We rent spraying equipment to farms and contractors, and our units are used hard by people who have had one day's training. We need an electric multirotor drone that sprays crops from a 50 litre tank.

1. Carry 50 litres (50 kg) and fill from either side. The highest point is at most 1.1 m above the ground.
2. Hover with a full tank for 0.13 h (8 minutes) on at most 18 kW. Full thrust is at least 1.5 times the take-off weight.
3. Use our own battery packs: 51.8 V, 28 Ah, 120 x 210 x 220 mm, 10 kg each. Crews change them without tools.
4. One dead rotor or one lost pack must still allow a landing with a full tank.
5. Empty the tank within 5 minutes at 3 bar, through nozzles spread over at least 2.5 m. Any nozzle takes a 30 N knock.
6. Weigh at most 70 kg with packs and no liquid. Measure at most 4.0 m across, ready to fly.
7. One person packs it down by hand to fit a 2.2 x 2.8 m trailer bed. Joints opened every day must not develop play.
8. Stand full on a 15 degree slope, any way round. Everything except the landing gear stays 250 mm clear of the ground.
9. Take a full-tank landing on level ground at twice its weight, with 800 N of fore-and-aft drag.
10. Work in rain, spray mist and dust, and travel by road.
11. Our depot replaces a broken arm, motor or propeller with hand tools and no soldering.
12. We expect 200 a year, at a price of about 14,000 euros with one set of packs.
13. The maker should be a general machine and sheet-metal shop that can also buy castings, forgings, extrusions, printed parts, composites, plastics, rubber, electronics and finishing.

## Design

## Lift sets the layout

I estimate 56 kg dry. Adding up the pieces gives nearer 64 kg without cables, so I size for 64 + 50 = 114 kg, or 1,118 N. At the brief's limit of 120 kg, a reserve of 1.5 needs 1,766 N.

A 906 mm propeller should give about 250 N at 4,500 rpm, an estimate still to be tested.

| Choice | At the brief's limits | Result |
|---|---|---|
| Six of these rotors | 6 x 250 = 1,500 N | too little thrust |
| Four stacked pairs of them | half the disc area, so up to 1.41 times the induced power: 16 kW before blade and motor losses | 18 kW is out of reach |
| Eight rotors in one ring | 2,000 N; induced power 11.4 kW | chosen |
| This tank on top of the deck | spray bars need the arms at 566 mm, so the caps reach about 1,140 mm | too high |
| Tank sunk through the frame | from 412 to 905 mm, caps and vents to about 955 mm | chosen |

The ring measures 3.62 m over the tips, and the closest discs are 107 mm apart. With one rotor dead, lift, tilt and yaw still balance if the two next to it and the two at right angles to it carry 198 N each, the opposite one 164 N and the last two 82 N.

## A frame with a hole in it

The tank needs the middle, so there are two hubs, front and rear, joined by two 40 x 50 x 2 mm box beams. Each hub is a pair of 2.5 mm plates, 50 mm apart.

Carbon laminate plates would be lighter. The price decides for laser-cut aluminium, which also takes pressed-in nuts and standoffs.

The tank holds about 51 litres up to its filler openings and slopes to a central sump. Two tilted fillers sit at opposite corners, one for each side.

## Arms that fold without play

The tubes are carbon, 40 x 36 mm. At the root clamp, 250 N x 1.008 m = 252 N m. Over a section modulus of 2,161 mm³ that is 117 MPa in the plain tube; the index screw's hole, just inside the clamp, raises it locally. That peak must still be set against the laminate's strength.

A sliding sleeve over a hinge would be quicker to shut. But 0.1 mm of clearance over 40 mm lets a rotor 704 mm away rock by 1.8 mm, and wear adds to that.

I use a union nut. It screws onto a Tr52 x 3 thread on the fork, and its lip pulls on a 45 degree cone of the tongue. That presses two stop faces together. The moment there is 250 N x 0.704 m = 176 N m; I size for 190. Whether a hand-tight nut keeps the faces shut under it isn't worked out yet. An O-ring should keep the nut from shaking loose, which a vibration test must show.

Each arm swings 90 degrees, all one way round: first every arm goes half way, then each goes home. Folded, the aircraft takes about 1.95 x 2.43 m, spray bars included.

## Rotors

| Per rotor | Needed | Available |
|---|---|---|
| Torque in loaded hover | about 5.5 N m | 6.5 N m rated |
| Torque at full thrust | about 9.8 N m | 10 N m peak |
| Torque with one rotor dead | up to 5.5 x 198 / 140 = 7.8 N m | above rated, below peak: land at once |
| Phase current at 10 N m | 10 / 0.0955 = 105 A | 120 A controller |

The motor drives the propeller directly. Its stator and magnets are bought; we make the base, bell and shaft round two 6001 bearings, ordered as 6001-2RS with a rubber seal on each side.

The blades fold back along the arm. At full speed each pulls 0.136 kg x 0.2 m x (471 rad/s)² = 6 kN. An aluminium tang moulded into the root takes this to a 14.9 mm post, and a clamp plate ties the two posts together.

## Power that survives a lost pack

Hover uses 18 kW x 0.13 h = 2.34 kWh. One pack holds 1.45 kWh, so there are two, in parallel, one on each side in an open tray with two hook-and-loop straps.

Each pack feeds one hub's potted board, and two plugged links tie the boards. Hover draws 18,000 / 51.8 = 347 A, against 350 A continuous for one pack's plug.

Each arm has one loom, plugged at both ends, that passes the fold through a 21 mm bore beside the pin. Spare length lies loosely in the outer tube. The arm feeds have no fuses, so a chafed lead or a shorted controller could start a fire and pull down both boards. Each plus feed needs a DC fuse at its board, sized to carry full thrust and to open before the lead overheats or a pack's fuse blows. Its rating, the short-circuit current of both packs that it must break, and its room on the board are still to be worked out; it adds some weight.

## Spray under the rotors

Six short bars hang under motors, so no boom has to fold. Each has three nozzles. The two front side bars point their long ends outward, which spreads the nozzles over 2.87 m.

Eighteen tips at 0.8 L/min pass 14.4 L/min at 3 bar. Two 8 L/min pumps each feed nine tips through 8 mm hose clipped under the arms.

A 30 N knock at a tip bends the 16 x 14 mm carbon stem with 7.8 N m: 47 MPa.

## Legs

Skids 756 mm apart and 650 mm long carry four splayed legs. Drag of 200 N a leg, 557 mm below its socket, gives 111 N m. In a 25 x 2.5 mm tube that is 123 MPa.

## Materials and processes at 200 a year

| Pieces | Material | Process and what it asks |
|---|---|---|
| Hub plates, mount covers | aluminium 6061-T6 | laser; flat outlines |
| Trays, ribs, pump bracket | aluminium 5052-H32 | laser; trays and bracket bent, with reliefs beside the trays' lips; ribs welded to the trays |
| Fold forks and tongues | aluminium 7075-T6 | turn, then mill; hard anodise |
| Lock sleeves | aluminium 7075-T6 | turn, then mill |
| Motor bases and bells | aluminium 6061-T6 | turn, then mill |
| Root clamps, motor mounts, leg sockets | aluminium 6061-T6 | mill |
| Propeller hubs; clamps and tangs | aluminium 7075-T6 | mill; laser and ream |
| Motor shafts | stainless 420 | turn, harden, grind |
| Blades, 1,600 of each hand | PA6-GF30 | injection mould round the inserts |
| Root cuffs, skid and crossbar tees | PA6-GF30 | injection mould; draft |
| Tank | HDPE | rotational mould; fittings welded on |
| Canopies | ASA | vacuum form; drafted walls |
| Beams, legs, skids | aluminium 6061-T6 | saw and drill stock |
| Arm tubes, stems | carbon fibre | bought to length |

## Assembly and depot work

Build the landing gear, then the lower plates with clamps and potted boards, then beams and upper plates. Arms are built, drilled and wired on the bench. Each slides into its clamp and is held by one index screw and two bolts. Trays, pumps and electronics follow, then tank, hoses, canopies, propellers and packs.

To change an arm, take off both canopies, unplug the loom and spray hose, free the clips, undo those three fasteners and pull. A rear arm's signal lead must also be drawn out of its side beam, as it runs to the flight controller in front. One front arm also carries the satellite antenna: unplug and draw out its lead too, and fit a spare arm that has its own. For a motor, take down the mount's cover, unplug the phase leads and undo four screws.

## Check against the brief

1. **Tank and height:** met; about 51 litres, two fillers, about 955 mm of the 1,100 allowed.
2. **Hover and thrust:** to be tested. Hover uses 81 % of the charge; thrust should be 1.79 times the weight. At 114 kg the shafts take 8 x 5.5 N m x 352 rad/s = 15.5 kW; the losses, and what the cables' weight adds, have to be worked out and fit in the other 2.5 kW.
3. **Packs:** met; straps and a latched plug, no tools.
4. **Lost rotor or pack:** missed. A rotor lost to a shorted controller can take both boards with it until its feed has a fuse. The rest is to be tested. On one pack, its plug has under 1 % in hand at 51.8 V and runs above its continuous rating below 51.4 V, so land at once. The makers must say how long the plug stands this, and how long the motors stand 7.8 N m. Each link then carries about 87 A of its 90 A, and full thrust is out of reach.
5. **Spray:** nozzle spread met at 2.87 m, against 2.5 m. Emptying in 3.5 minutes, and the knock on the plastic nozzles, to be tested.
6. **Mass and span:** 3.62 m met, against 4.0 m. Mass is 56 kg estimated and 64 kg summed; cables, hoses and fuses must fit in the 6 kg left of 70. To be weighed with cables.
7. **Packing down:** size met, 1.95 x 2.43 m in 2.2 x 2.8 m, by one person without tools. Whether hand-tight nuts keep the folds shut in flight has to be worked out, and play over years of use to be tested. Folded arms stay only by pin friction, so eight hook-and-loop straps of 22 x 800 mm must come in the box, and aren't in the model yet: for the road, each ties a folded arm to the next arm's fork.
8. **Standing:** met. With all the weight taken at 700 mm, it tips at about 25 degrees, against 15. Nozzle tips clear the ground by 309 mm, against 250.
9. **Landing:** to be tested; drag alone takes the legs to 123 of 276 MPa, their vertical load has to be added, and the nylon tees are unproven.
10. **Weather and road:** missed. Soaked blades have 11 % in hand against flutter, not the 20 % that I ask. The rest is to be tested: power and signal connectors and the motor bearings are sealed, and the power boards potted.
11. **Repair:** met; whole arms, motors and propellers come off with screws and plugs.
12. **Price:** not costed; quotes and shop hours are to be summed against 14,000 euros. Aluminium hub plates, formed canopies and a rotomoulded tank serve it.
13. **Maker:** met; the shop cuts, bends, welds and machines the metal, and buys the rest from trades that the brief lists.

Two places need watching. In 6061-T6, which yields at 276 MPa, the lock sleeve's last thread root is estimated to reach yield at peak load, and if it cracks, an arm can fold in flight. So the sleeve is 7075-T6, which yields at about 500 MPa and costs a little more: the same load takes the root to about 55 % of that. Inspect it there. Blade flutter is estimated at 5,400 rpm in damp nylon and 5,000 soaked, against 4,500 at full speed; the first mouldings go on a thrust stand. Rain soaks the blades, and 11 % in hand is thin for a part that can be thrown: they need a stiffer or less absorbent plastic, chosen so that soaked blades also reach 5,400 rpm. It may cost more, and the moulded twist must be worked out again.

Neither the blades' new plastic and twist nor the arm feeds' fuses are in the model that follows yet, and both hold up its release. Before it, a locked fold is loaded repeatedly to its peak, and soaked blades spin on the stand at 5,400 rpm, behind a guard. That takes about 9.8 x (5,400 / 4,500)² = 14 N m, so the stand needs a stronger motor than ours.

design.py (build123d, millimetres) builds the pieces and their assembly, and ends with product, the parts list, where each made piece names the folder of its shop programs. Its other words: bodies: what moves as one, the first standing still; joins: how the copies of a body hold; joints: a tree, each at 0 in the pose drawn; stops: copies that meet at the end of a range; cables: drawn only; order: each copy with the way it comes from, and how far; show: about six seconds of the product at work; carries: the load of its use; yearly: how many are made in a year; spec: the ratings, loads, sizes and flows of such a product; drives: what moves each axis; tools: tool points with their payload; balances: it walks, flies, swims or balances. Part 1 of 4:

FILE: design.py
"""The nose points to -y."""
import functools
import math

from build123d import *


# ---- Layout. An arm's frame starts where it leaves the canopy, with x outward.
ARM_Z = 625
SIDE_ROOT, SIDE_HEADING = (275, 274), 13.5
END_ROOT_R, END_HEADING = 416, 67.5
FOLD_AT, SIDE_REACH, END_REACH = 292, 704, 648  # root to fold; fold to rotor
BAR_TURN = {0: 180, 1: 90, 2: -90, 3: 180, 4: 0, 7: 0}  # the arms that spray, and where each bar's long branch points
HOLDER_AT = (356, 295, 295, 356, 356, 356, 295, 356)  # pushed on by hand, so far inboard of each rotor
ANTENNA_ARM, ANTENNA_AT = 5, 218

# ---- Hubs and beams. A hub's frame is the rear hub's; the front one is turned half round.
PLATE, HUB_GAP = 2.5, 50
LOWER_Z, UPPER_Z = ARM_Z - HUB_GAP / 2 - PLATE, ARM_Z + HUB_GAP / 2
HUB_OUTLINE = [(135, 197), (160, 172), (160, 130), (200, 130), (200, 222), (274, 234), (250, 335), (100, 397)]
HUB_CORNER = 5
UPPER_WINDOW, LOWER_WINDOW = ((0, 272), 176, 104, 12), ((0, 272), 76, 34, 12)  # centre, width, length, corner
LEAD_HOLES, LEAD_HOLE_D = [(-64, 358), (64, 358)], 18
POSTS, POST_D, HUB_TAP = [(x, 205) for x in (-112, -38, 38, 112)] + [(0, 386)], 10, 11  # they keep the upper plate from buckling
BEAM_X, BEAM_W, BEAM_L, BEAM_WALL, BEAM_R = 180, 40, 432, 2, 2
SPACER_D, SPACER_WALL, SPACER_SEAT, SPACER_L = 12, 1.5, 12.1, HUB_GAP - BEAM_WALL - 0.2  # it stands in a hole of the beam's upper wall
BEAM_PILOT = 10.2  # the head of each leg socket's screw locates the beam
CLAMP_AT, CLAMP_L, CLAMP_W, CLAMP_RING, CLAMP_WEB, CLAMP_R = -52, 80, 62, 16, 3, 7
CLAMP_SCREWS, CLAMP_BOLTS = [[(x, y) for x in (-32, 32)] for y in (-25.5, 25.5)]  # the solid side is screwed to both plates; bolts draw the slit side shut
ROOT_INDEX, INDEX_HOLE, TUBE_TAP = 32, 4.1, 4  # screws that end flush in holes of the tubes keep each fold and rotor upright, and the tubes in
SLIT = 2
M3_CLEAR, M4_CLEAR, M5_CLEAR, M6_CLEAR, M8_CLEAR = 3.4, 4.5, 5.5, 6.6, 9
PITCH = {3: 0.5, 4: 0.7, 5: 0.8, 6: 1, 8: 1.25}
M3_STANDOFF_D, M4_STANDOFF_D, CLINCH_HOLE = 4.2, 7.1, {3: 4.2, 4: 5.4}

# ---- Arms
TUBE_D, TUBE_WALL, TUBE_SEAT, CLAMP_SEAT = 40, 2, 40.1, 40.05  # stock tube, ground to h8: it has 0.1 to 0.14 for glue, and 0.05 to 0.09 in an open clamp
CUFF_WALL = 2
CUFF_ROWS = [(-12, 78, 49, 12), (10, 68, 48, 14), (32, 58, 47, 16), (54, 51, 46, 18), (76, 46.5, 45.2, 20), (98, 44.2, 44.2, 21.9)]  # x, width, height, corner
KNUCKLE_D, PIVOT_Y, PIN_D, PIN_L = 48.02, 15, 8, 28
PIN_WALL, PIN_FREE, PIN_SLOT = 1.5, 8.6, 1.2  # an ISO 8752 spring pin, squeezed in fork and tongue alike: its friction of about 6 N m holds a folded arm on a slope of 20 degrees
RING_BORE, RING_CORD, RING_FROM, RING_TO = 45, 2, 34, 36.7  # an O-ring, squeezed 22 % in the sleeve's plain bore, keeps it from shaking loose, shut or open
LUG_R, LUG_FLOOR, LUG_FILLET, FORK_GAP, TONGUE_T = 8.5, 9, 5, 12, 11.8
FORK_SLOT_Y, TONGUE_STEP_Y = 2, -3
LEAD_BORE, LEAD_Y = 21, -6
CORE_D, CORE_Y, SIGNAL_D, LEAD_Z, BUSH_L, BUSH_FLANGE, BUSH_SLIT = 6.5, 3.4, 4, 6.5, 8, 1.5, 0.5  # two cores lie below an arm's axis, the signal lead above it
FORK_END, FORK_D, FORK_FLOOR, FORK_SCREW = -64, 46, -14, -29.5
COLLAR_FROM, COLLAR_TO, SLEEVE_FROM, SLEEVE_TO, SLEEVE_D, SLEEVE_BORE = -35, -24, -21, 48, 56, 48.1
CONE_ANGLE, CONE_FROM, LIP_BORE = 45, 41, 44.4  # the sleeve is a union nut: short of the collar, its lip bears behind this cone of the tongue and draws both stop faces together
LOCK_D, LOCK_PITCH, LOCK_TURNS, LOCK_TO, LOCK_CHAMFER = 52, 3, 11, -LUG_FLOOR, 2  # Tr52 x 3 on the fork, behind its slot; off this thread, the sleeve slides back along the tongue
LOCK_FLANK, LOCK_TIP, LOCK_CREST, LOCK_ROOT, NUT_CORE, NUT_ROOT = 15, 0.96, LOCK_D - 0.1, 48.1, 49.2, LOCK_D + 0.5  # ISO 2904, 7H/7e; the sleeve's core passes clear of the O-ring
LOCK_RELIEF, FORK_NECK, RELIEF_BORE, BORE_LEAD = 4, 47.9, 52.6, 3.5  # the width of both reliefs, the fork's diameter at each end of its thread, the sleeve's relief and the lead-in behind it
LOCK_FROM, RELIEF_TO = COLLAR_TO + LOCK_RELIEF, LOCK_TO + LOCK_RELIEF
SLEEVE_TAPER, FLUTES, FLUTE_D, FLUTE_DEPTH, FLUTE_FROM = (12, 51), 12, 12, 1.2, 0  # the flutes start past the thread's relief
TONGUE_END, TAIL_D, TONGUE_FLOOR, TONGUE_STOP, TONGUE_BORE = 128, 44, 14, 40, 34
STOP_FROM, STOP_L, STOP_D, SCREW_FLATS = SLEEVE_TO + LOCK_PITCH * LOCK_TURNS, 10, 54, 52  # a ring on the tongue's tail stops the sleeve
TONGUE_SCREW = STOP_FROM + STOP_L / 2
FOLD_RANGE = 90  # some 6 degrees further on, a side arm's motor would meet the next fold

# ---- Motor mount and motor. Their frame is where the rotor's axis crosses the arm's.
MOUNT_FROM, MOUNT_TO, MOUNT_W, MOUNT_H, MOUNT_R = -92, 52, 64, 50, 5
MOUNT_WALL, MOUNT_END_WALL, MOUNT_DECK, POCKET_R, MOUNT_INDEX = 2.5, 7, 4, 14, -112
COLLAR_L, COLLAR_D, EAR_H, EAR_FILLET, TUBE_END, TUBE_STOP_D = 40, 46, 14, 6.5, -88, TUBE_D - 2 * TUBE_WALL
PINCH_SCREWS, PINCH_SPOT, SLIT_SAW, SLIT_END = [(-126, 27.5), (-116, 27.5)], 8, 40, (-111.5, 38)  # the saw's diameter, and where its middle stops
COVER_SCREWS = [(x, y) for x in (MOUNT_FROM + 8, MOUNT_TO - 4.5) for y in (-27.7, 27.7)]
COVER_TAP = 8
COVER_VENTS, VENT_L, VENT_W = [(x, 0) for x in (-76, -67, -58, -49)], 24, 4
MOTOR_SCREWS = [(x, y) for x in (-16, 16) for y in (-16, 16)]
FLANGE_SCREWS = [(x, y) for x in (-11.5, 11.5) for y in (-11.5, 11.5)]
PILOT_D, LAMP_STUB, LAMP_Z = 34, 10, 6
DRIVER_FROM, DRIVER_TO, DRIVER_W, DRIVER_H, DRIVER_FINS, FIN_H = -134, -56, 48, 13, 7, 15  # the controller stands on the deck, with its fins in the rotor's wash
SPIGOT_X, SPIGOT_L, SPIGOT_W, DRIVER_SCREWS = -67, 44, 20, [(-80.5, -18), (-80.5, 18)]  # its sockets face down through the deck
PHASE_SOCKETS, LAMP_SOCKET, SOCKET_DEPTH, THIN_D = [(-71, -13.5), (-63, -13.5), (-63, 13.5)], (-71, 13.5), 8, 3
SUPPLY_SOCKETS, PWM_SOCKET, BULLET_D, BULLET_PINS, LOOM_PLUG_L = [(-62.5, -4.5), (-62.5, 4.5)], (-72, 0), 8, (6, 7), 6  # plus and minus differ in size; all three plugs pass the fold's bore
MOUNT_BUSH = MOUNT_FROM + MOUNT_END_WALL + 0.6  # its flange stops on the pocket's corners
MOTOR_D, DECK_Z, RIM_Z, PAD_Z, PAD_D, FLOOR_Z, BASE_WALL = 110, MOUNT_H / 2, 35, 33, 56, 27.5, 2
AIR_HOLES, AIR_D, AIR_R = 6, 18, 38  # the one toward the lamp passes the phase leads
STATOR_D, STATOR_H, STATOR_BORE, STATOR_Z, STATOR_SLOTS, SHOULDER_D = 96, 22, 36, 38, 36, 40
BEARING_BORE, BEARING_D, BEARING_W, BEARING_SEAT, BETWEEN_D = 12, 28, 8, 27.98, 25  # 6001 in an N7 seat
BASE_FROM, BASE_TO = DECK_Z - 2, STATOR_Z + STATOR_H
MAGNETS, AIR_GAP, YOKE_BORE, YOKE_D, YOKE_Z, YOKE_H = 40, 0.5, 102, 106, 37, 24
BELL_FROM, BELL_TO, BELL_TOP, BELL_BORE, BELL_BOSS, BELL_BOSS_Z = 36.5, 72, 2.5, 103, 42, 63
BELL_VENTS, BELL_VENT_D, BELL_VENT_R, BELL_VENT_Z, BELL_VENT_H = 12, 25, 62, 63.5, 4
JOURNAL_D, SEAT_D, SEAT_TIGHT, HEAD_D, HEAD_H = 11.99, 17, 0.045, 20, 2  # the journal is g6: the bell slides into its bearings, and out for service
PRELOAD_GAP, SHAFT_TAP, END_WASHER_D, END_WASHER_T = 0.8, 12, 18, 1.6  # a wave washer preloads the bearings, and a screw with its washer takes the lift
RING_SPACER_D, RING_SPACER_BORE, RING_SPACER_L = 16, 12.2, BASE_TO - BASE_FROM - 2 * BEARING_W - 0.2  # between the inner rings: it takes the screw's force off the balls if that washer goes flat

# ---- Propeller
PIVOT_R, HUB_W, HUB_T, HUB_POST, PILLAR_L, PILLAR_R = 38, 30, 8, 14.9, 25, 3
HUB_SCREWS = [(0, -14.5), (0, 14.5)]
HUB_FILLET = 2  # at the feet of the posts and the pillar
POST_TIP, POST_TIP_H, POST_LEAD, POST_EYE = 11.96, 2.6, 0.4, 12  # the posts' tips stand in reamed eyes of the clamp plate, which ties them together and takes half of the pull
ROOT_D, ROOT_T, ROOT_BORE, BUSH_BORE, CAP_PLATE = 38, 10, 17, 15, 3
TANG_D, TANG_T, TANG_TIP, TANG_TIP_D, TANG_BORE = 34, 3, 40, 6, ROOT_BORE - 0.04
TANG_KEYS, TANG_KEY_D = [(14, -6), (14, 6), (22, 0), (30, 0)], 5  # the nylon runs through them
WASHER_D, WASHER_T = 28, 2.5
SEAT_WASHER_BORE, SEAT_WASHER_D, SEAT_WASHER_T = 19, 34, 3  # the lower one clears the post's fillet
WAVE_T, WAVE_FREE, WAVE_GAP = 0.4, 2, 0.8  # a wave washer gives each blade its friction: its strip, its height when free, and as fitted
HUB_H = HUB_T + SEAT_WASHER_T + ROOT_T + WASHER_T + WAVE_GAP
BLADE_Z = BELL_TO + HUB_T + SEAT_WASHER_T + ROOT_T / 2
STOWED = 92  # from open to stowed, where the root meets the hub's pillar
PILLAR_GAP = ((PILLAR_L / 2 - PILLAR_R) * math.sin(math.radians(STOWED - 90)) + ROOT_D / 2 + PILLAR_R) / math.cos(math.radians(STOWED - 90)) - PILLAR_R
PILLAR_W = 2 * (PIVOT_R - PILLAR_GAP)
BLADE_ROWS = [  # along, leading edge, trailing edge, pitch, thickness, that at the edges, rise; the pitch is as moulded, and allows for what a damp blade twists back at full speed
    (0, 18.4, -18.4, 0, 7.2, 4.6, 0), (16, 19, -19.6, 0, 6, 4.6, 0), (34, 19, -25, 2, 5.7, 4.4, 0), (57, 19, -34, 9, 5.9, 2.6, 1), (85, 19, -44, 15.5, 6, 1.3, 3),
    (120, 20, -49, 17.5, 6, 1, 5.5), (145, 20, -48.5, 17, 6, 1, 7), (170, 20, -47, 16, 6, 1, 8.5), (230, 20, -41, 14, 6, 1, 12.5), (290, 19, -34, 12, 6, 1, 17),
    (345, 18, -27, 10.5, 5.5, 1, 21.5), (385, 16, -21, 9, 4.2, 1, 25), (405, 12, -16, 8.5, 2.7, 1, 27), (415, 6, -10, 8.5, 1.8, 1, 28)]
BLADE_CAMBER = 0.015  # shallow, as the air twists a deeply cambered nylon blade nose down
# The section stays 6 thick to three quarters of the radius, with its mass at 38 % of the chord: in damp nylon (G 1.5 GPa) it is free of flutter to 5400 rpm, 1.2 times full speed
BLADE_SHAPE = [(0, 0), (0.12, 0.03), (0.25, 0.16), (0.5, 0.8), (0.66, 1), (0.8, 1), (0.93, 0.82), (1, 0)]  # share of the chord from the trailing edge, share of the thickness
HOLDER_T, HOLDER_W, HOLDER_STEM, HOLDER_Z, HOLDER_R = 20, 142, 64, (-36, 78, 134), 8  # foot, shoulder, top
HOLDER_SLOT, HOLDER_GRIP, HOLDER_MOUTH, HOLDER_OFF = (123, 23, 107.5), 37, 30, 170  # width, height, middle; the tube's seat and its mouth; where it goes on and off, from the fold

# ---- Spray bar. Its frame is the middle of the wye.
WYE_DROP, STEM_D, STEM_WALL, STEM_SEAT = 223, 16, 1, 16.1
FLANGE_D, FLANGE_T, FLANGE_HUB, FLANGE_H, FLANGE_DEPTH = 42, 3, 22, 28, 24
WYE_T, WYE_WALL, WYE_EDGE, WYE_FILLET, WYE_STEM, WYE_BRANCH, WYE_SLOPE = 21, 2.5, 3, 6, 38, 34, 28
WYE_STEM_FLOOR, WYE_WAY, WYE_SUMP = 14, 8, -3
G18_DRILL, G18, G14, G38 = 8.8, (9.728, 0.907), (13.157, 1.337), (16.662, 1.337)  # G1/8, G1/4 and G3/8: diameter, pitch
PIPE_D, PIPE_WALL, PIPE_SEAT, PIPE_FROM, PIPE_SLANT, PIPE_BEND, PIPE_LEVEL, LINK_L = 12, 1.5, 12.1, 14, 40, 36, 28, 84
NOZZLE_STOP, NOZZLE_PORT, NOZZLE_DROP = 6, 22, 42
PIPE_PITCH, PIPE_THREAD, PIPE_NUT = 1, 23, (15, 4)  # M12 x 1; a sealing nut locks each nozzle upright
NOZZLE_X = (PIPE_FROM + PIPE_SLANT) * math.cos(math.radians(WYE_SLOPE)) + PIPE_BEND * math.sin(math.radians(WYE_SLOPE)) + PIPE_LEVEL + NOZZLE_STOP
NOZZLE_Y = -(PIPE_FROM + PIPE_SLANT) * math.sin(math.radians(WYE_SLOPE)) - PIPE_BEND * (1 - math.cos(math.radians(WYE_SLOPE)))
HOSE_D, HOSE_Z, FITTING_L = 8, -26, 16
PUSH_FIT, PUSH_DEPTH = PIPE_D - 0.1, 12  # the seal and collet of a push-in socket for 12 mm tube
CLIPS_AT = (112, 150, -168)  # from the root, from the fold, from the rotor

# ---- Landing gear. A leg's frame is its top, with z up along it.
LEG_Y, LEG_SPLAY, LEG_D, LEG_WALL, GEAR_WALL, LEG_SEAT = 175, 19, 25, 2.5, 1.5, 25.1
SKID_L, SLEEVE_L, SKID_SLEEVE_D = 650, 125, 44
LEG_L = (LOWER_Z - SKID_SLEEVE_D / 2) / math.cos(math.radians(LEG_SPLAY))
SOCKET_W, SOCKET_L, SOCKET_R, SOCKET_FLANGE, SOCKET_H, SOCKET_FLOOR, SOCKET_BOLT, BEAM_BOLT, SOCKET_TAP = 32, 66, 12, 12, 52, 14, 36, 24, 9
TEE_WALL, TEE_RUN, TEE_BRANCH, TEE_STOP, TEE_BOLT, TEE_PAD, SLIDE_DRAFT, END_DRAFT = 3.2, 48, 60, 20, 40, 9, 0.6, 3
CROSSBAR_D, CROSSBAR_AT = 18, 495
CROSSBAR_HALF = BEAM_X + CROSSBAR_AT * math.sin(math.radians(LEG_SPLAY))

# ---- Tank
TANK_WALL, TANK_EDGE, TANK_CORNER, TANK_DRAFT = 4, 8, 22, 1
TANK_PLAN = [(97, -203), (189, -168), (189, 168), (97, 203)]
SHOULDER_Z, TANK_TOP, ROOF_X, ROOF_Y, ROOF_SLOPE, BROW_SLOPE = 664, 905, 125, 166, 14, 38
SCOOP_X, SCOOP_Y, SCOOP_SLOPE, SCOOP_FLANK, SCOOP_R = 72, 88, 25, 32, 20  # where the seat of a filler and its flank leave the top
BELLY_PLAN = [(106, -190), (151, -152), (151, 152), (106, 190)]
SUMP_Z, SUMP_X, SUMP_Y, SUMP_SLOPE = 412, 62, 100, 52
FILLER, FILLER_BULGE, FILLER_HOLE, DIMPLE = (144, -96), 61, 88, (56, 6)
NECK_D, NECK_PITCH, NECK_H, NECK_THREAD, NECK_BORE, NECK_STEP = 100, 3, 48, 24, 80, (86, 3)
CAP_D, CAP_H, CAP_WALL, CAP_NOTCHES, CAP_NOTCH, CAP_CROWN = 125, 24, 2.5, 10, (8, 3), (46, 3)
VENT_D, VENT_AT, VENT_REACH = 8, -34, 25  # the breather lies on the cap's high side
CAP_SKIRT, CAP_RELIEF = CAP_WALL - CAP_H + 2, 6.5
GASKET_D, GASKET_BORE, GASKET_T, GASKET_SQUEEZE = NECK_D + 0.1, 82, 3, 1  # closed-cell EPDM sponge, which 100 N squeeze so far
FOOT_X, FOOT_W, FOOT_L, FOOT_SCREWS, INSERT_D, INSERT_L = 178, 22, 250, (-80, 80), 8, 12.7  # a rail under each shoulder lies on a beam
FEET = [(FOOT_X, y) for y in FOOT_SCREWS]
FOOT_H = SHOULDER_Z - UPPER_Z
GUARD_D, GUARD_SEAT, GUARD_L = 10, 10.1, HUB_GAP - BEAM_WALL + 0.5  # each tank screw crosses its beam in a tube, beside the cables, with its head outside
OUTLET_X, OUTLET_Y, ELBOW_DROP, ELBOW_REACH, SUCTION_BEND = 36, -68, 18, 28, 45
PORTS, PORT_D, PORT_H, PORT_HOLE = [(OUTLET_X, OUTLET_Y), (-OUTLET_X, OUTLET_Y), (0, 72)], 26, 10, 18  # two outlets and the level switch
DRAIN_D, DRAIN_PITCH, DRAIN_H, DRAIN_BORE, DRAIN_HOLE = 48, 3, 20, 32, 40

# ---- Canopies, drawn as the rear one lies
CANOPY_WALL, RIM_LEVEL, WING_TOP, CANOPY_EDGE = 2, 595, 662, 6
WING = [(215, 212, 4), (288, 224, 4), (260, 343, 4), (100, 409, 4)]  # corner at the rim, and the draft of the wall that starts there
WING_BACK = 4
NOSE_HUMP, NOSE_ROOF = [(200, 206, 12), (206, 296, 7), (118, 409, 4), (0, 444, 4)], (772, 16.5)  # height at y = 225, slope
TAIL_HUMP, TAIL_ROOF = [(204, 206, 14), (208, 322, 14), (98, 396, 14)], (700, 8)
ROOF_FROM, NOSE_PAD = 225, (266, 80, 6)  # y, diameter, height
NOTCH_SAW, ARM_NOTCH, BACK_NOTCH = 80, (20, 7, 651), (186, 182, 653.5)  # the saw's middle: how far out and to each side; the top of its cut
CANOPY_SCREWS = [(x * s, y) for s in (-1, 1) for x, y in ((240, 262), (200, 338))]

# ---- Batteries, pumps and electronics
PACK_W, PACK_L, PACK_H, PACK_Y, PACK_Z, PACK_PAD = 120, 210, 220, 46, 485, 5
BOOT_W, BOOT_L, BOOT_H, BOOT_Y = 34, 26, 14, -58  # where the leads leave the lid
TRAY_X, TRAY_TOP, TRAY_LIP, TRAY_LIP_L, TRAY_PLAY, BEND_R = BEAM_X + BEAM_W / 2, 645, 22, 90, 0.5, 2.5
PACK_X = TRAY_X + PLATE + PACK_PAD
TRAY_SCREWS, RIVET_NUT_D, TRAY_GATE = (-70, 70), 7, (26, 14)  # the gate passes the upright strap
OUTER_LIP_L, OUTER_LIP_Y = 60, 50
RIB_Y, RIB_D, RIB_TOE, RIB_KNEE, RIB_HEAD = 70, 20, 6, 545, 39  # depth, that at the tip, where it widens, and its width under the beam
PAD_L, PAD_H, PAD_R, PAD_AT = 70, 96, 6, (58, 552)
STRAP_W, STRAP_T, BELT_Z = 22, 1.5, 572
BRACKET_Y, BRACKET_FLANGE, BRACKET_TOP_W, BRACKET_SIDES, BRACKET_STEP, BRACKET_FOOT = 212, 36, 196, (-138, 180), 572, 440
BRACKET_SCREWS = [(x, y) for x in (-86, 86) for y in (226, 242)]
PUMP_X, PUMP_Z, PUMP_OUT, PUMP_PORT, PUMP_PORT_D, PUMP_FOOT = 96, 535, 35, 44, G38[0], 7  # its ports are G3/8
PUMP_SCREWS = [(x, z) for x in (-32, 32) for z in (-68, -30)]
METER_X, METER_Z, METER_T, METER_END, METER_SCREWS = 60, 474, 30, 32, [(-14, -23), (14, 23)]  # from its pump, on the inlet's side
BOARD_W, BOARD_L, BOARD_T, BOARD_Y, BOARD_Z, BOARD_R = 120, 92, 3, 272, LOWER_Z + 8, 4
POT_WALL, POT_PLAY, POT_H, POT_FLANGE, POT_BOSS, RESIN_Z = 2, 2, 14.5, (152, 80), 5, BOARD_Z + 8  # each board is cast in its pot
BOARD_PINS, BOARD_PIN_HOLE = [(x, BOARD_Y + y) for x in (-37, 37) for y in (-41, 41)], 3.2
BOARD_SCREWS = [(x, BOARD_Y + y) for x in (-70, 70) for y in (-32, 32)]
SOCKET_X, LINK_ROW, ARM_ROWS, ARM_PINS, ARM_PIN_D = 48, 241, (271, 301), 12, 5  # at both edges of the board: y for a link, a side arm and an end arm
ARM_PLUG, OUTLET_PLUG, PLUG_IN, PLUG_H, PLUG_REACH = (14, 26, 16), (9, 13, 14), 10, 14, 15  # width, length and height of their sockets
PACK_PADS, PACK_HOLE, PACK_LEAD_D = [(-13, BOARD_Y), (13, BOARD_Y)], 8, 11  # plus, minus
OUTLETS, OUTLET_PINS, FUSES, FUSE_PINS, FUSE_D, FUSE_H, SMALL_PIN_D = [(-8, 302), (8, 302)], 5, [(-25, 300), (25, 300)], 7.6, 14, 40, 2
CAPACITORS, CAPACITOR_D = [(-22, 240), (22, 240)], 12.5
CHIPS, CHIP_ROOMS = [(-6, 246), (6, 249), (6, 243)], [(6.5, 8.5, 2.8), (2, 3.6, 1.4), (2, 3.6, 1.4)]  # surge clamp, resistor and lamp
PACK_SOCKET_AT, PACK_SOCKET_SCREWS, PACK_PLUG, PACK_PLUG_IN = -112, [(0, -27), (0, 27)], (34, 44, 22), 16  # under the left side arm
CONTROLLER_AT, CONTROLLER_SIZE, MODULE_AT = (0, 352), (70, 54, 28), (125, 252)
PORT_PITCH, PORT_ROWS, SIGNAL_PLUG = 11, (9, 20), (7, 6, 14)  # the flight controller's sockets; a plug's diameter, depth and length
RADAR_Y, RADAR_SIZE, RADAR_SCREWS = 350, (56, 56, 20), [(-36, 350), (36, 350)]  # under the rear hub
WHIP_AT, WHIP_D, WHIP_L, WHIP_BASE, WHIP_STUD, WHIP_HOLE = (205, 325), 8, 180, (14, 24), (8, 8), 8.4  # a radio antenna hangs under each hub, to below the packs
MAST_D, MAST_L, MAST_FOOT, MAST_SEAT, ANTENNA_D, ANTENNA_H = 8, 152, 25, 8.1, 66, 16
MAST_CLAMP_T, MAST_CLAMP_D, MAST_BOSS, MAST_EAR = 14, 47, (14, 40), (12, 35, 29.5)  # boss: width, top; ears: width, end, screw

UP, DOWN = (Align.CENTER, Align.CENTER, Align.MIN), (Align.CENTER, Align.CENTER, Align.MAX)


def tan(degrees):
    return math.tan(math.radians(degrees))


def both_sides(half):
    """A whole outline from its right half."""
    return half + [(-x, y) for x, y in reversed(half) if x]


def lathe(profile, axis="Z"):
    """A round body from its section, given as (diameter, place along the axis)."""
    with BuildPart() as part:
        with BuildSketch(Plane.XZ if axis == "Z" else Plane.XY):
            Polygon(*[(d / 2, at) if axis == "Z" else (at, d / 2) for d, at in profile], align=None)
        revolve(axis=getattr(Axis, axis))
    return part.part


def tube(d, wall, length, holes=(), hole_d=M4_CLEAR):
    """A length of tube along x from 0, with cross holes along y."""
    with BuildPart() as part:
        with BuildSketch(Plane.YZ):
            Circle(d / 2)
            Circle(d / 2 - wall, mode=Mode.SUBTRACT)
        extrude(amount=length)
        if holes:
            with Locations(*[Location((x, 0, 0), (90, 0, 0)) for x in holes]):
                Cylinder(hole_d / 2, 2 * d, mode=Mode.SUBTRACT)
    return part.part


def facet(at, normal, inset=0):
    """The plane of a flat face, moved inward by inset."""
    normal = Vector(normal).normalized()
    return Plane(Vector(at) - normal * inset, z_dir=normal)


def smooth(body, edge):
    """Whether the two faces at an edge run into each other without a crease."""
    first, second = [face.normal_at(edge @ 0.5) for face in body.faces() if edge in face.edges()]
    return first.get_angle(second) < 1


def point(frame, x=0, y=0, z=0):
    return [round(v, 3) for v in (frame * Pos(x, y, z)).position]


def way(frame, x=0, y=0, z=0):
    return [round(v, 6) for v in ((frame * Pos(x, y, z)).position - frame.position).normalized()]


# ---- Frames. Arms count anticlockwise from the rear right one; the even ones turn clockwise.
def arm_frame(k):
    sx, sy = (1 if k in (0, 1, 6, 7) else -1), (1 if k < 4 else -1)
    heading = SIDE_HEADING if k in SIDE_ARMS else END_HEADING
    x, y = SIDE_ROOT if k in SIDE_ARMS else (END_ROOT_R * math.cos(math.radians(heading)), END_ROOT_R * math.sin(math.radians(heading)))
    return Location((sx * x, sy * y, ARM_Z), sy * (heading if sx > 0 else 180 - heading))


SIDE_ARMS, END_ARMS, EIGHT = (0, 3, 4, 7), (1, 2, 5, 6), range(8)
WORLD, HALVES = Location(), [Location(), Rot(0, 0, 180)]  # rear hub and right side; front hub and left side
ARMS = [arm_frame(k) for k in EIGHT]
FOLDS = [arm * Pos(FOLD_AT, 0, 0) for arm in ARMS]
REACHES = [SIDE_REACH if k in SIDE_ARMS else END_REACH for k in EIGHT]
MOTORS = [fold * Pos(reach, 0, 0) for fold, reach in zip(FOLDS, REACHES)]
HOLDER_WAYS = [reach - HOLDER_OFF - at for reach, at in zip(REACHES, HOLDER_AT)]
BARS = [MOTORS[k] * Pos(0, 0, -WYE_DROP) * Rot(0, 0, turn) * Rot(90, 0, 0) for k, turn in BAR_TURN.items()]
WYES = [bar * Rot(0, 180 * (k in (1, 3, 7)), 0) for k, bar in zip(BAR_TURN, BARS)]
LEGS = [half * Pos(BEAM_X, s * LEG_Y, LOWER_Z) * Rot(0, -LEG_SPLAY, 0) for half in HALVES for s in (-1, 1)]
SKID_TEES = [leg * Plane((0, 0, -LEG_L), (0, 1, 0), (1, 0, 0)).location for leg in LEGS]
CROSS_TEES = [leg * Plane((0, 0, -CROSSBAR_AT), (0, 0, 1), (0, -1, 0)).location for leg in LEGS]
SKIDS = [tee * Pos(LEG_Y, 0, 0) for tee in SKID_TEES[::2]]
FILLERS = [half * Pos(*FILLER, TANK_TOP - (FILLER[0] - SCOOP_X) * tan(SCOOP_SLOPE)) * Rot(0, SCOOP_SLOPE, 0) for half in HALVES]
PACK_SOCKET = ARMS[3] * Pos(PACK_SOCKET_AT, 0, LOWER_Z - ARM_Z)
WEB = HALVES[1] * Pos(0, BRACKET_Y + PLATE, 0)  # the pump bracket's front face
PUMPS = [WEB * Pos(s * PUMP_X, PUMP_OUT, PUMP_Z) for s in (-1, 1)]
METERS = [pump * Pos(METER_X, 0, METER_Z - PUMP_Z) for pump in PUMPS]
INLETS = [pump * Pos(PUMP_PORT, 0, 0) for pump in PUMPS]  # both pumps are of one hand: each draws at its +x port and delivers at its -x port
MANIFOLDS = [pump * Rot(0, 180, 0) * Pos(PUMP_PORT, 0, 0) * Rot(swivel, 0, 0) for pump, swivel in zip(PUMPS, (0, 180))]
SUCTIONS = [Vector(meter.position.X - x, meter.position.Y - y) for meter, (x, y) in zip(METERS, PORTS)]  # in plan, from each outlet of the tank to its flow meter
SCREW_HOLES, BOLT_HOLES, INDEX_HOLES = [[point(arm, CLAMP_AT + x, y)[:2] for arm in ARMS[:4] for x, y in places] for places in (CLAMP_SCREWS, CLAMP_BOLTS, [(ROOT_INDEX, 0)])]
LEG_TOPS = [(s * BEAM_X, LEG_Y) for s in (-1, 1)]
BEAM_HOLES = [(sx * BEAM_X, LEG_Y + sy * BEAM_BOLT) for sx in (-1, 1) for sy in (-1, 1)]
HUB_HOLES = {M5_CLEAR: SCREW_HOLES + BOLT_HOLES + POSTS, M8_CLEAR: BEAM_HOLES, LEAD_HOLE_D: LEAD_HOLES}
SOCKET_HOLES = [point(PACK_SOCKET, *at)[:2] for at in PACK_SOCKET_SCREWS]
UPPER_HOLES = {M4_STANDOFF_D: CANOPY_SCREWS, M4_CLEAR: INDEX_HOLES}
PRESS_HOLES = {M3_STANDOFF_D: BOARD_SCREWS + SOCKET_HOLES, CLINCH_HOLE[4]: BRACKET_SCREWS + RADAR_SCREWS}
LOWER_HOLES = PRESS_HOLES | {M6_CLEAR: LEG_TOPS, WHIP_HOLE: [WHIP_AT]}


# ---- Centre frame
def hub_outline(window):
    centre, width, length, corner = window
    with BuildSketch() as sketch:
        Polygon(*both_sides(HUB_OUTLINE), align=None)
        fillet(sketch.vertices(), HUB_CORNER)
        with Locations(centre):
            RectangleRounded(width, length, corner, mode=Mode.SUBTRACT)
    return sketch.sketch


def hub_plate(window, holes):
    with BuildPart() as part:
        extrude(hub_outline(window), amount=PLATE)
        for d, places in (HUB_HOLES | holes).items():
            with Locations(*[tuple(at) for at in places]):
                Hole(d / 2)
    return part.part


def make_upper_plate():
    return hub_plate(UPPER_WINDOW, UPPER_HOLES)


def make_lower_plate():
    return hub_plate(LOWER_WINDOW, LOWER_HOLES)


def make_side_beam():
    with BuildPart() as part:
        with BuildSketch(Plane.XZ):
            RectangleRounded(BEAM_W, HUB_GAP, BEAM_R)
            Rectangle(BEAM_W - 2 * BEAM_WALL, HUB_GAP - 2 * BEAM_WALL, mode=Mode.SUBTRACT)
        extrude(amount=BEAM_L / 2, both=True)
        with Locations(*[(0, s * y) for s in (-1, 1) for _, y in BEAM_HOLES[:2]]):
            Hole(M8_CLEAR / 2)
            Cylinder(SPACER_SEAT / 2, HUB_GAP, align=UP, mode=Mode.SUBTRACT)
        with Locations((0, -LEG_Y), (0, LEG_Y)):
            Cylinder(BEAM_PILOT / 2, HUB_GAP, align=DOWN, mode=Mode.SUBTRACT)
        with Locations(*[(x - BEAM_X, y) for x, y in FEET]):  # the tubes of the tank's screws go in through the lower wall, and bear on the upper one
            Cylinder(M6_CLEAR / 2, HUB_GAP, align=UP, mode=Mode.SUBTRACT)
            Cylinder(GUARD_SEAT / 2, HUB_GAP, align=DOWN, mode=Mode.SUBTRACT)
        with Locations(*[Location((0, PACK_Y + y, 0), (0, 90, 0)) for y in TRAY_SCREWS]):
            Cylinder(RIVET_NUT_D / 2, BEAM_W, align=UP, mode=Mode.SUBTRACT)
    return part.part


def make_beam_spacer():
    return tube(SPACER_D, SPACER_WALL, SPACER_L)


def make_tank_spacer():
    return tube(GUARD_D, SPACER_WALL, GUARD_L)


def make_hub_post():
    return lathe([(POST_D, 0), (POST_D, HUB_GAP), (5, HUB_GAP), (5, HUB_GAP - HUB_TAP), (0, HUB_GAP - HUB_TAP), (0, HUB_TAP), (5, HUB_TAP), (5, 0)])


CLAMP_OUTLINE, CLAMP_WINDOW = (CLAMP_L, CLAMP_W, 3), (CLAMP_L - 2 * CLAMP_RING, CLAMP_W - 2 * CLAMP_WEB, CLAMP_R)


def make_root_clamp():
    """Two slit rings, joined by webs; the hub's bolts draw them shut on the tube."""
    with BuildPart() as part:
        with BuildSketch():
            RectangleRounded(*CLAMP_OUTLINE)
            RectangleRounded(*CLAMP_WINDOW, mode=Mode.SUBTRACT)
            with Locations(*CLAMP_BOLTS):
                Circle(M5_CLEAR / 2, mode=Mode.SUBTRACT)
        extrude(amount=HUB_GAP / 2, both=True)
        half = CLAMP_L / 2
        add(lathe([(0, -half), (CLAMP_SEAT, -half), (CLAMP_SEAT, half - 0.5), (CLAMP_SEAT + 1, half), (0, half)], "X"), mode=Mode.SUBTRACT)
        with Locations((0, CLAMP_W / 2 - 5, 0)):
            Box(CLAMP_L, 16, SLIT, mode=Mode.SUBTRACT)
        with Locations(*[(*at, s * (HUB_GAP - HUB_TAP) / 2) for at in CLAMP_SCREWS for s in (-1, 1)]):
            Cylinder(2.5, HUB_TAP, mode=Mode.SUBTRACT)
        with Locations((ROOT_INDEX, 0)):
            Cylinder(2, HUB_GAP, align=UP, mode=Mode.SUBTRACT)
    return part.part


# ---- Arms
@functools.cache
def cuff_body(inset):
    with BuildPart() as part:
        for x, width, height, corner in CUFF_ROWS:
            with BuildSketch(Plane.YZ.offset(x)):
                RectangleRounded(width - 2 * inset, height - 2 * inset, corner - inset)
        loft()
    return part.part


def make_root_cuff():
    with BuildPart() as part:
        add(cuff_body(0))
        add(cuff_body(CUFF_WALL), mode=Mode.SUBTRACT)
    return part.part


TUBE_START = CLAMP_AT - CLAMP_L / 2
FORK_TAP, TONGUE_TAP = FOLD_AT + FORK_SCREW - TUBE_START, TONGUE_SCREW - TONGUE_STOP  # from the inner end of each tube


def make_inner_tube():
    """It is bought plain, and gets its holes when the arm is built."""
    with BuildPart() as part:
        add(tube(TUBE_D, TUBE_WALL, FOLD_AT + FORK_FLOOR - TUBE_START, [FORK_TAP], TUBE_TAP))
        with Locations((CLAMP_L / 2 + ROOT_INDEX, 0)):
            Cylinder(INDEX_HOLE / 2, TUBE_D, align=UP, mode=Mode.SUBTRACT)
    return part.part


def make_outer_tube(reach):
    """It is bought plain, and gets its holes when the arm is built."""
    with BuildPart() as part:
        add(tube(TUBE_D, TUBE_WALL, reach + TUBE_END - TONGUE_STOP, [TONGUE_TAP], TUBE_TAP))
        with Locations(Location((reach + MOUNT_INDEX - TONGUE_STOP, 0, 0), (90, 0, 0))):
            Cylinder(TUBE_TAP / 2, TUBE_D, align=UP, mode=Mode.SUBTRACT)
    return part.part


def on_cone(d):
    """Diameter and place on the lock's cone, which faces away from the fork."""
    return d, CONE_FROM + (KNUCKLE_D - d) / 2 / tan(CONE_ANGLE)


FORK_THREAD = [(FORK_NECK, LOCK_FROM), (LOCK_CREST, LOCK_FROM + LOCK_CHAMFER), (LOCK_CREST, LOCK_TO - LOCK_CHAMFER), (FORK_NECK, LOCK_TO)]
NUT_THREAD = [(NUT_CORE + 2 * LOCK_CHAMFER, SLEEVE_FROM), (NUT_CORE, SLEEVE_FROM + LOCK_CHAMFER), (NUT_CORE, LOCK_TO - LOCK_CHAMFER), (RELIEF_BORE, LOCK_TO)]
FORK_OUTSIDE = [(FORK_D - 1, FORK_END), (FORK_D, FORK_END + 0.5), (FORK_D, COLLAR_FROM - 4), (SLEEVE_D, COLLAR_FROM), (SLEEVE_D, COLLAR_TO - 0.5),
                (SLEEVE_D - 1, COLLAR_TO), (FORK_NECK, COLLAR_TO), *FORK_THREAD, (FORK_NECK, LUG_R)]
FORK_INSIDE = [(TUBE_SEAT + 1, FORK_END), (TUBE_SEAT, FORK_END + 0.5), (TUBE_SEAT, FORK_FLOOR)]
TONGUE_OUTSIDE = [(TAIL_D - 1, TONGUE_END), (TAIL_D, TONGUE_END - 0.5), on_cone(TAIL_D), on_cone(KNUCKLE_D), (KNUCKLE_D, -LUG_R)]
TONGUE_INSIDE = [(TUBE_SEAT + 1, TONGUE_END), (TUBE_SEAT, TONGUE_END - 0.5), (TUBE_SEAT, TONGUE_STOP), (TONGUE_BORE, TONGUE_STOP), (TONGUE_BORE, TONGUE_FLOOR)]
SLEEVE_OUTSIDE = [(SLEEVE_TAPER[1], SLEEVE_TO), (SLEEVE_D, SLEEVE_TO - SLEEVE_TAPER[0]), (SLEEVE_D, SLEEVE_FROM + 0.5), (SLEEVE_D - 1, SLEEVE_FROM)]
SLEEVE_INSIDE = [*NUT_THREAD, (RELIEF_BORE, RELIEF_TO), (SLEEVE_BORE, RELIEF_TO + BORE_LEAD), on_cone(SLEEVE_BORE), on_cone(LIP_BORE), (LIP_BORE, SLEEVE_TO)]
STOP_INSIDE = [(TAIL_D + 1.1, STOP_FROM), (TAIL_D + 0.1, STOP_FROM + 0.5), (TAIL_D + 0.1, STOP_FROM + STOP_L)]
FORK_GROOVE = LOCK_FROM - LOCK_PITCH / 4
NUT_GROOVE = FORK_GROOVE - LOCK_PITCH + LOCK_TIP + (NUT_ROOT - LOCK_ROOT) / 2 * tan(LOCK_FLANK)  # drawn tight, the pulling flanks of both threads touch


def lock_grooves(root, mouth, at, turns):
    """Single turns of the lock's right-hand thread, from its root's diameter to past its crest. The first starts at x = at, on the side toward +y."""
    half = LOCK_TIP / 2 + abs(mouth - root) / 2 * tan(LOCK_FLANK)
    with BuildPart() as turn:
        with BuildLine():
            Helix(LOCK_PITCH, LOCK_PITCH, root / 2)
        with BuildSketch(Plane.XZ):
            Polygon((root / 2, -LOCK_TIP / 2), (root / 2, LOCK_TIP / 2), (mouth / 2, half), (mouth / 2, -half), align=None)
        sweep(is_frenet=True)
    return [Plane.YZ.offset(at + n * LOCK_PITCH) * turn.part for n in range(turns)]


def knuckle_edge():
    """The fork's end seen from above: its flat face, then the lug round the pin. The tongue's is its mirror image."""
    lug_y = PIVOT_Y + LUG_FLOOR - LUG_R
    fillet_y = lug_y - math.sqrt((LUG_R + LUG_FILLET) ** 2 - LUG_FILLET ** 2)
    meet = Vector(0, lug_y) + Vector(LUG_FILLET, fillet_y - lug_y).normalized() * LUG_R
    with BuildSketch() as waste:
        with BuildLine():
            Polyline((0, lug_y + LUG_R), (-8, lug_y + LUG_R), (-8, 38), (22, 38), (22, -34), (0, -34), (0, fillet_y))
            RadiusArc((0, fillet_y), meet, LUG_FILLET)
            RadiusArc(meet, (0, lug_y + LUG_R), -LUG_R)
        make_face()
    return waste.sketch


def screw_seats(x):
    """What two flats and their tapped holes take from a ring or collar."""
    with BuildPart() as part:
        with Locations(*[(x, s * (SCREW_FLATS / 2 + 2)) for s in (-1, 1)]):
            Box(3 * STOP_L, 4, SLEEVE_D)
        with Locations(Location((x, 0, 0), (90, 0, 0))):
            Cylinder(2, SLEEVE_D)
    return part.part


def fork_slot():
    with BuildSketch(Plane.YZ.offset(-LUG_FLOOR)) as sketch:
        with Locations((FORK_SLOT_Y - LUG_FILLET, 0)):
            RectangleRounded(40, FORK_GAP, LUG_FILLET, align=(Align.MIN, Align.CENTER))
    return sketch.sketch


def tongue_steps():
    with BuildSketch(Plane.YZ.offset(LUG_FLOOR)) as sketch:
        with Locations(*[(TONGUE_STEP_Y + 18, s * (TONGUE_T / 2 + 13)) for s in (-1, 1)]):
            RectangleRounded(36, 26, LUG_FILLET)
    return sketch.sketch


def make_fold_fork():
    with BuildPart() as part:
        add(lathe(FORK_OUTSIDE + [(0, LUG_R), (0, FORK_FLOOR)] + FORK_INSIDE[::-1], "X"))
        for groove in lock_grooves(LOCK_ROOT, LOCK_D + 0.4, FORK_GROOVE, 4):
            add(groove, mode=Mode.SUBTRACT)
        extrude(knuckle_edge(), amount=30, both=True, mode=Mode.SUBTRACT)
        add(screw_seats(FORK_SCREW), mode=Mode.SUBTRACT)
        extrude(fork_slot(), amount=20, mode=Mode.SUBTRACT)
        with Locations(Location((0, LEAD_Y, 0), (0, 90, 0))):
            Cylinder(LEAD_BORE / 2, 40, mode=Mode.SUBTRACT)
        with Locations((0, PIVOT_Y)):
            Hole(PIN_D / 2)
    return part.part


def make_fold_tongue():
    with BuildPart() as part:
        add(lathe(TONGUE_OUTSIDE + [(0, -LUG_R), (0, TONGUE_FLOOR)] + TONGUE_INSIDE[::-1], "X"))
        extrude(knuckle_edge().mirror(Plane.YZ), amount=30, both=True, mode=Mode.SUBTRACT)
        add(lathe([(RING_BORE, RING_FROM), (SLEEVE_D, RING_FROM), (SLEEVE_D, RING_TO), (RING_BORE, RING_TO)], "X"), mode=Mode.SUBTRACT)
        extrude(tongue_steps(), amount=-20, mode=Mode.SUBTRACT)
        with Locations(Location((0, LEAD_Y, 0), (0, 90, 0))):
            Cylinder(LEAD_BORE / 2, 40, mode=Mode.SUBTRACT)
        with Locations((0, PIVOT_Y)):
            Hole(PIN_D / 2)
        with Locations(Location((TONGUE_SCREW, 0, 0), (90, 0, 0))):
            Hole(INDEX_HOLE / 2)
    return part.part


def make_stop_ring():
    with BuildPart() as part:
        add(lathe(STOP_INSIDE + [(STOP_D, STOP_FROM + STOP_L), (STOP_D, STOP_FROM)], "X"))
        add(screw_seats(TONGUE_SCREW), mode=Mode.SUBTRACT)
    return part.part


def make_lock_sleeve():
    with BuildPart() as part:
        add(lathe(SLEEVE_INSIDE + SLEEVE_OUTSIDE, "X"))
        for groove in lock_grooves(NUT_ROOT, NUT_CORE - 0.4, NUT_GROOVE, 5):
            add(groove, mode=Mode.SUBTRACT)
        with BuildSketch(Plane.YZ.offset(FLUTE_FROM)):
            with PolarLocations(SLEEVE_D / 2 - FLUTE_DEPTH + FLUTE_D / 2, FLUTES):
                Circle(FLUTE_D / 2)
        extrude(amount=SLEEVE_TO - FLUTE_FROM, mode=Mode.SUBTRACT)
    return part.part


# ---- Motor mount and motor
def mount_outline(start=MOUNT_FROM):
    with BuildSketch() as sketch:
        with Locations((start, 0)):
            Rectangle(MOUNT_TO - start, MOUNT_W, align=(Align.MIN, Align.CENTER))
        fillet(sketch.vertices().group_by(Axis.X)[-1], MOUNT_R)
    return sketch.sketch


def mount_pocket():
    with BuildSketch() as sketch:
        with Locations((MOUNT_FROM + MOUNT_END_WALL, 0)):
            RectangleRounded(MOUNT_TO - MOUNT_FROM - MOUNT_END_WALL - MOUNT_WALL, MOUNT_W - 2 * MOUNT_WALL, POCKET_R, align=(Align.MIN, Align.CENTER))
    return sketch.sketch


def collar_outline():
    """The tube's collar with its pinch ears and the pad of its index screw, seen along the arm."""
    foot = COLLAR_D / 2 * math.cos(math.pi / 4)
    pad = 2 * foot - SCREW_FLATS / 2
    with BuildSketch() as sketch:
        Circle(COLLAR_D / 2)
        Rectangle(MOUNT_W / 2, EAR_H, align=(Align.MIN, Align.CENTER))
        fillet([v for v in sketch.vertices() if 0 < v.X < COLLAR_D / 2 and abs(v.Y) > 1], EAR_FILLET)
        Polygon((-foot, foot), (-SCREW_FLATS / 2, pad), (-SCREW_FLATS / 2, -pad), (-foot, -foot), align=None)
    return sketch.sketch


def driver_spigot(play=0):
    with BuildSketch() as sketch:
        with Locations((SPIGOT_X, 0)):
            SlotOverall(SPIGOT_L - play, SPIGOT_W - play, rotation=90)
    return sketch.sketch

def make_motor_mount():
    mouth = MOUNT_FROM - COLLAR_L
    with BuildPart() as part:
        extrude(mount_outline(), amount=MOUNT_H / 2, both=True)
        extrude(Plane.YZ.offset(mouth) * collar_outline(), amount=COLLAR_L)
        extrude(Plane.XY.offset(-DECK_Z) * mount_pocket(), amount=MOUNT_H - MOUNT_DECK, mode=Mode.SUBTRACT)
        add(lathe([(0, mouth), (CLAMP_SEAT + 1, mouth), (CLAMP_SEAT, mouth + 0.5), (CLAMP_SEAT, TUBE_END), (TUBE_STOP_D, TUBE_END), (TUBE_STOP_D, TUBE_END + 6), (0, TUBE_END + 6)], "X"), mode=Mode.SUBTRACT)
        with BuildSketch():
            SlotCenterPoint((mouth, SLIT_END[1]), SLIT_END, SLIT_SAW)
        extrude(amount=SLIT / 2, both=True, mode=Mode.SUBTRACT)
        with Locations(*PINCH_SCREWS):
            Hole(2)
            Cylinder(M4_CLEAR / 2, DECK_Z, align=UP, mode=Mode.SUBTRACT)
            with Locations((0, 0, EAR_H / 2)):
                Cylinder(PINCH_SPOT / 2, DECK_Z, align=UP, mode=Mode.SUBTRACT)
        with BuildSketch(Plane.XY.offset(DECK_Z)):
            Circle(PILOT_D / 2)
            with Locations(*MOTOR_SCREWS, *DRIVER_SCREWS):
                Circle(M4_CLEAR / 2)
            with Locations((AIR_R, 0)):
                Circle(AIR_D / 2)
            add(driver_spigot())
        extrude(amount=-MOUNT_DECK, mode=Mode.SUBTRACT)
        with Locations(Location((MOUNT_INDEX, 0, 0), (90, 0, 0))):
            Cylinder(2, MOUNT_W, align=UP, mode=Mode.SUBTRACT)
        with Locations((0, 0, DECK_Z)):
            Cone(PILOT_D / 2, PILOT_D / 2 + 0.5, 0.5, align=DOWN, mode=Mode.SUBTRACT)
        with Locations(*[(*at, -DECK_Z) for at in COVER_SCREWS]):
            Cylinder(1.5, COVER_TAP, align=UP, mode=Mode.SUBTRACT)
        with Locations(Location((MOUNT_TO, 0, LAMP_Z), (0, 90, 0))):
            Cylinder(LAMP_STUB / 2, MOUNT_WALL, align=DOWN, mode=Mode.SUBTRACT)
    return part.part


def make_mount_cover():
    with BuildPart() as part:
        with BuildSketch():
            add(mount_outline())
            with Locations(*COVER_SCREWS):
                Circle(M3_CLEAR / 2, mode=Mode.SUBTRACT)
            with Locations(*FLANGE_SCREWS):
                Circle(CLINCH_HOLE[3] / 2, mode=Mode.SUBTRACT)
            with Locations(*COVER_VENTS):
                SlotOverall(VENT_L, VENT_W, rotation=90, mode=Mode.SUBTRACT)
        extrude(amount=PLATE)
    return part.part


BASE_TOP = [(STATOR_BORE - 1.04, BASE_TO), (STATOR_BORE - 0.04, BASE_TO - 0.5), (STATOR_BORE - 0.04, STATOR_Z), (SHOULDER_D, STATOR_Z), (SHOULDER_D, PAD_Z),
            (PAD_D, PAD_Z), (PAD_D, FLOOR_Z), (MOTOR_D - 2 * BASE_WALL, FLOOR_Z), (MOTOR_D - 2 * BASE_WALL, RIM_Z), (MOTOR_D, RIM_Z)]
BASE_UNDER = [(PILOT_D - 1.05, BASE_FROM), (PILOT_D - 0.05, BASE_FROM + 0.5), (PILOT_D - 0.05, DECK_Z), (MOTOR_D - 2, DECK_Z), (MOTOR_D, DECK_Z + 1)]
BASE_BORE = [(BEARING_SEAT + 1, BASE_TO), (BEARING_SEAT, BASE_TO - 0.5), (BEARING_SEAT, BASE_TO - BEARING_W), (BETWEEN_D, BASE_TO - BEARING_W),
             (BETWEEN_D, BASE_FROM + BEARING_W), (BEARING_SEAT, BASE_FROM + BEARING_W), (BEARING_SEAT, BASE_FROM + 0.5), (BEARING_SEAT + 1, BASE_FROM)]
BELL_OUTSIDE = [(MOTOR_D - 5, BELL_TO), (MOTOR_D, BELL_TO - 2.5), (MOTOR_D, BELL_FROM)]
BELL_INSIDE = [(YOKE_D + 1.06, BELL_FROM), (YOKE_D + 0.06, BELL_FROM + 0.5), (YOKE_D + 0.06, YOKE_Z + YOKE_H), (BELL_BORE, YOKE_Z + YOKE_H),
               (BELL_BORE, BELL_TO - BELL_TOP), (BELL_BOSS, BELL_TO - BELL_TOP), (BELL_BOSS, BELL_BOSS_Z), (SEAT_D, BELL_BOSS_Z)]
SHAFT_COLLAR = BASE_TO + PRELOAD_GAP
SHAFT = [(JOURNAL_D - 1, BASE_FROM), (JOURNAL_D, BASE_FROM + 0.5), (JOURNAL_D, SHAFT_COLLAR), (SEAT_D - 0.6, SHAFT_COLLAR), (SEAT_D + SEAT_TIGHT, SHAFT_COLLAR + 1),
         (SEAT_D + SEAT_TIGHT, BELL_TO), (HEAD_D - 0.05, BELL_TO), (HEAD_D - 0.05, BELL_TO + HEAD_H - 0.5), (HEAD_D - 1.05, BELL_TO + HEAD_H)]


def make_motor_base():
    with BuildPart() as part:
        add(lathe(BASE_TOP + BASE_UNDER[::-1] + BASE_BORE[::-1]))
        with Locations(*MOTOR_SCREWS):
            Hole(2)
        with PolarLocations(AIR_R, AIR_HOLES):
            Hole(AIR_D / 2)
    return part.part


def make_motor_bell():
    # With its magnets and shaft it is balanced to G2.5, by putty inside the rim
    with BuildPart() as part:
        add(lathe(BELL_OUTSIDE + BELL_INSIDE + [(SEAT_D, BELL_TO - 0.5), (SEAT_D + 1, BELL_TO)]))
        with BuildSketch(Plane.XY.offset(BELL_VENT_Z)):
            with PolarLocations(BELL_VENT_R, BELL_VENTS):
                Circle(BELL_VENT_D / 2)
        extrude(amount=BELL_VENT_H, mode=Mode.SUBTRACT)
        with Locations(*HUB_SCREWS):
            Hole(2.5)
    return part.part


def make_motor_shaft():
    return lathe([(0, BASE_FROM + SHAFT_TAP), (6, BASE_FROM + SHAFT_TAP), (6, BASE_FROM), *SHAFT, (0, BELL_TO + HEAD_H)])


def make_bearing_spacer():
    return lathe([(RING_SPACER_BORE, 0), (RING_SPACER_D, 0), (RING_SPACER_D, RING_SPACER_L), (RING_SPACER_BORE, RING_SPACER_L)])


def make_stator():
    with BuildPart() as part:
        with BuildSketch():
            Circle(STATOR_D / 2)
            Circle(STATOR_BORE / 2, mode=Mode.SUBTRACT)
            with PolarLocations(STATOR_D / 2, STATOR_SLOTS, 5):
                Rectangle(4, 2.2, mode=Mode.SUBTRACT)
        extrude(amount=STATOR_H)
        chamfer([e for e in part.edges().filter_by(GeomType.CIRCLE) if e.radius < STATOR_D / 4], 0.5)
        add(lathe([(64, -2), (68, -4), (86, -4), (90, -2), (90, STATOR_H + 2), (86, STATOR_H + 4), (68, STATOR_H + 4), (64, STATOR_H + 2)]))  # windings
    return part.part


def make_magnet_ring():
    with BuildPart() as part:
        with BuildSketch():
            Circle(YOKE_D / 2)
            Circle(STATOR_D / 2 + AIR_GAP, mode=Mode.SUBTRACT)
            with PolarLocations(STATOR_D / 2, MAGNETS):
                Rectangle(YOKE_BORE - STATOR_D, 1.2, mode=Mode.SUBTRACT)
        extrude(amount=YOKE_H)
        chamfer([e for e in part.edges().filter_by(GeomType.CIRCLE) if e.radius > YOKE_BORE / 2], 0.5)
    return part.part


def make_motor_controller():
    """It stands on z = 0. Supply, signal, phases and lamp all plug into sealed sockets, so it comes off without the arm's loom."""
    length, middle = DRIVER_TO - DRIVER_FROM, (DRIVER_TO + DRIVER_FROM) / 2
    with BuildPart() as part:
        with Locations((middle, 0)):
            Box(length, DRIVER_W, DRIVER_H, align=UP)
        fillet(part.edges().filter_by(Axis.Z), 4)
        with Locations((middle, 0, DRIVER_H)):
            with GridLocations(1, (DRIVER_W - 2) / (DRIVER_FINS - 1), 1, DRIVER_FINS):
                Box(length - 8, 2, FIN_H, align=UP)
        extrude(driver_spigot(0.4), amount=-MOUNT_DECK)
        for d, places in ((CORE_D, PHASE_SOCKETS), (THIN_D, [LAMP_SOCKET]), (BULLET_PINS[0], SUPPLY_SOCKETS[:1]), (BULLET_PINS[1], SUPPLY_SOCKETS[1:])):
            with Locations(*spots(places, -MOUNT_DECK)):
                Cylinder(d / 2, SOCKET_DEPTH, align=UP, mode=Mode.SUBTRACT)
        with Locations(*spots([PWM_SOCKET], -MOUNT_DECK, OVER)):
            add(signal_nose(), mode=Mode.SUBTRACT)
        with Locations(*DRIVER_SCREWS):
            Cylinder(2, 10, align=UP, mode=Mode.SUBTRACT)
    return part.part


def make_bullet_plug(pin):
    """Its sprung contact and its seal are squeezed in the socket."""
    return lathe([(0, 0.5 - SOCKET_DEPTH), (pin - 1, 0.5 - SOCKET_DEPTH), (pin + 0.04, 1.5 - SOCKET_DEPTH), (pin + 0.04, 0), (BULLET_D, 0), (BULLET_D, LOOM_PLUG_L), (0, LOOM_PLUG_L)])


def make_arm_lamp():
    with BuildPart() as part:
        Box(24, 44, 14, align=UP)
        fillet(part.edges().filter_by(Axis.Z) + part.edges().group_by(Axis.Z)[-1], 6)
        Cylinder(LAMP_STUB / 2 - 0.05, MOUNT_WALL, align=DOWN)
    return part.part


# ---- Propeller
def hub_bar():
    with BuildSketch() as sketch:
        SlotCenterToCenter(2 * PIVOT_R, HUB_W, rotation=90)
    return sketch.sketch


def make_propeller_hub():
    with BuildPart() as part:
        extrude(hub_bar(), amount=HUB_T)
        with BuildSketch():
            RectangleRounded(PILLAR_L, PILLAR_W, PILLAR_R)
            with Locations((0, -PIVOT_R), (0, PIVOT_R)):
                Circle(HUB_POST / 2)
        extrude(amount=HUB_H)
        deck = part.faces().filter_by(Plane.XY).sort_by(lambda f: abs(f.center().Z - HUB_T))[0]
        fillet([edge for wire in deck.inner_wires() for edge in wire.edges()], HUB_FILLET)
        with Locations(*spots(PIVOTS, HUB_H)):
            add(lathe([(0, 0), (POST_TIP, 0), (POST_TIP, POST_TIP_H - POST_LEAD), (POST_TIP - 2 * POST_LEAD, POST_TIP_H), (0, POST_TIP_H)]))
        Cylinder(HEAD_D / 2, HEAD_H + 0.5, align=UP, mode=Mode.SUBTRACT)  # the shaft's head centres it
        with Locations(*HUB_SCREWS):
            Hole(M5_CLEAR / 2)
        with Locations((0, -PIVOT_R), (0, PIVOT_R)):
            Hole(3)
    return part.part


def make_propeller_clamp():
    with BuildPart() as part:
        with BuildSketch() as sketch:
            with Locations((0, -PIVOT_R), (0, PIVOT_R)):
                Circle(HUB_W / 2 - 1)
            Rectangle(HUB_W - 10, 2 * PIVOT_R)
            fillet([v for v in sketch.vertices() if abs(v.Y) < PIVOT_R - 1], 8)
            with Locations(*HUB_SCREWS):
                Circle(M5_CLEAR / 2, mode=Mode.SUBTRACT)
            with Locations((0, -PIVOT_R), (0, PIVOT_R)):
                Circle(POST_EYE / 2, mode=Mode.SUBTRACT)
        extrude(amount=CAP_PLATE)
    return part.part
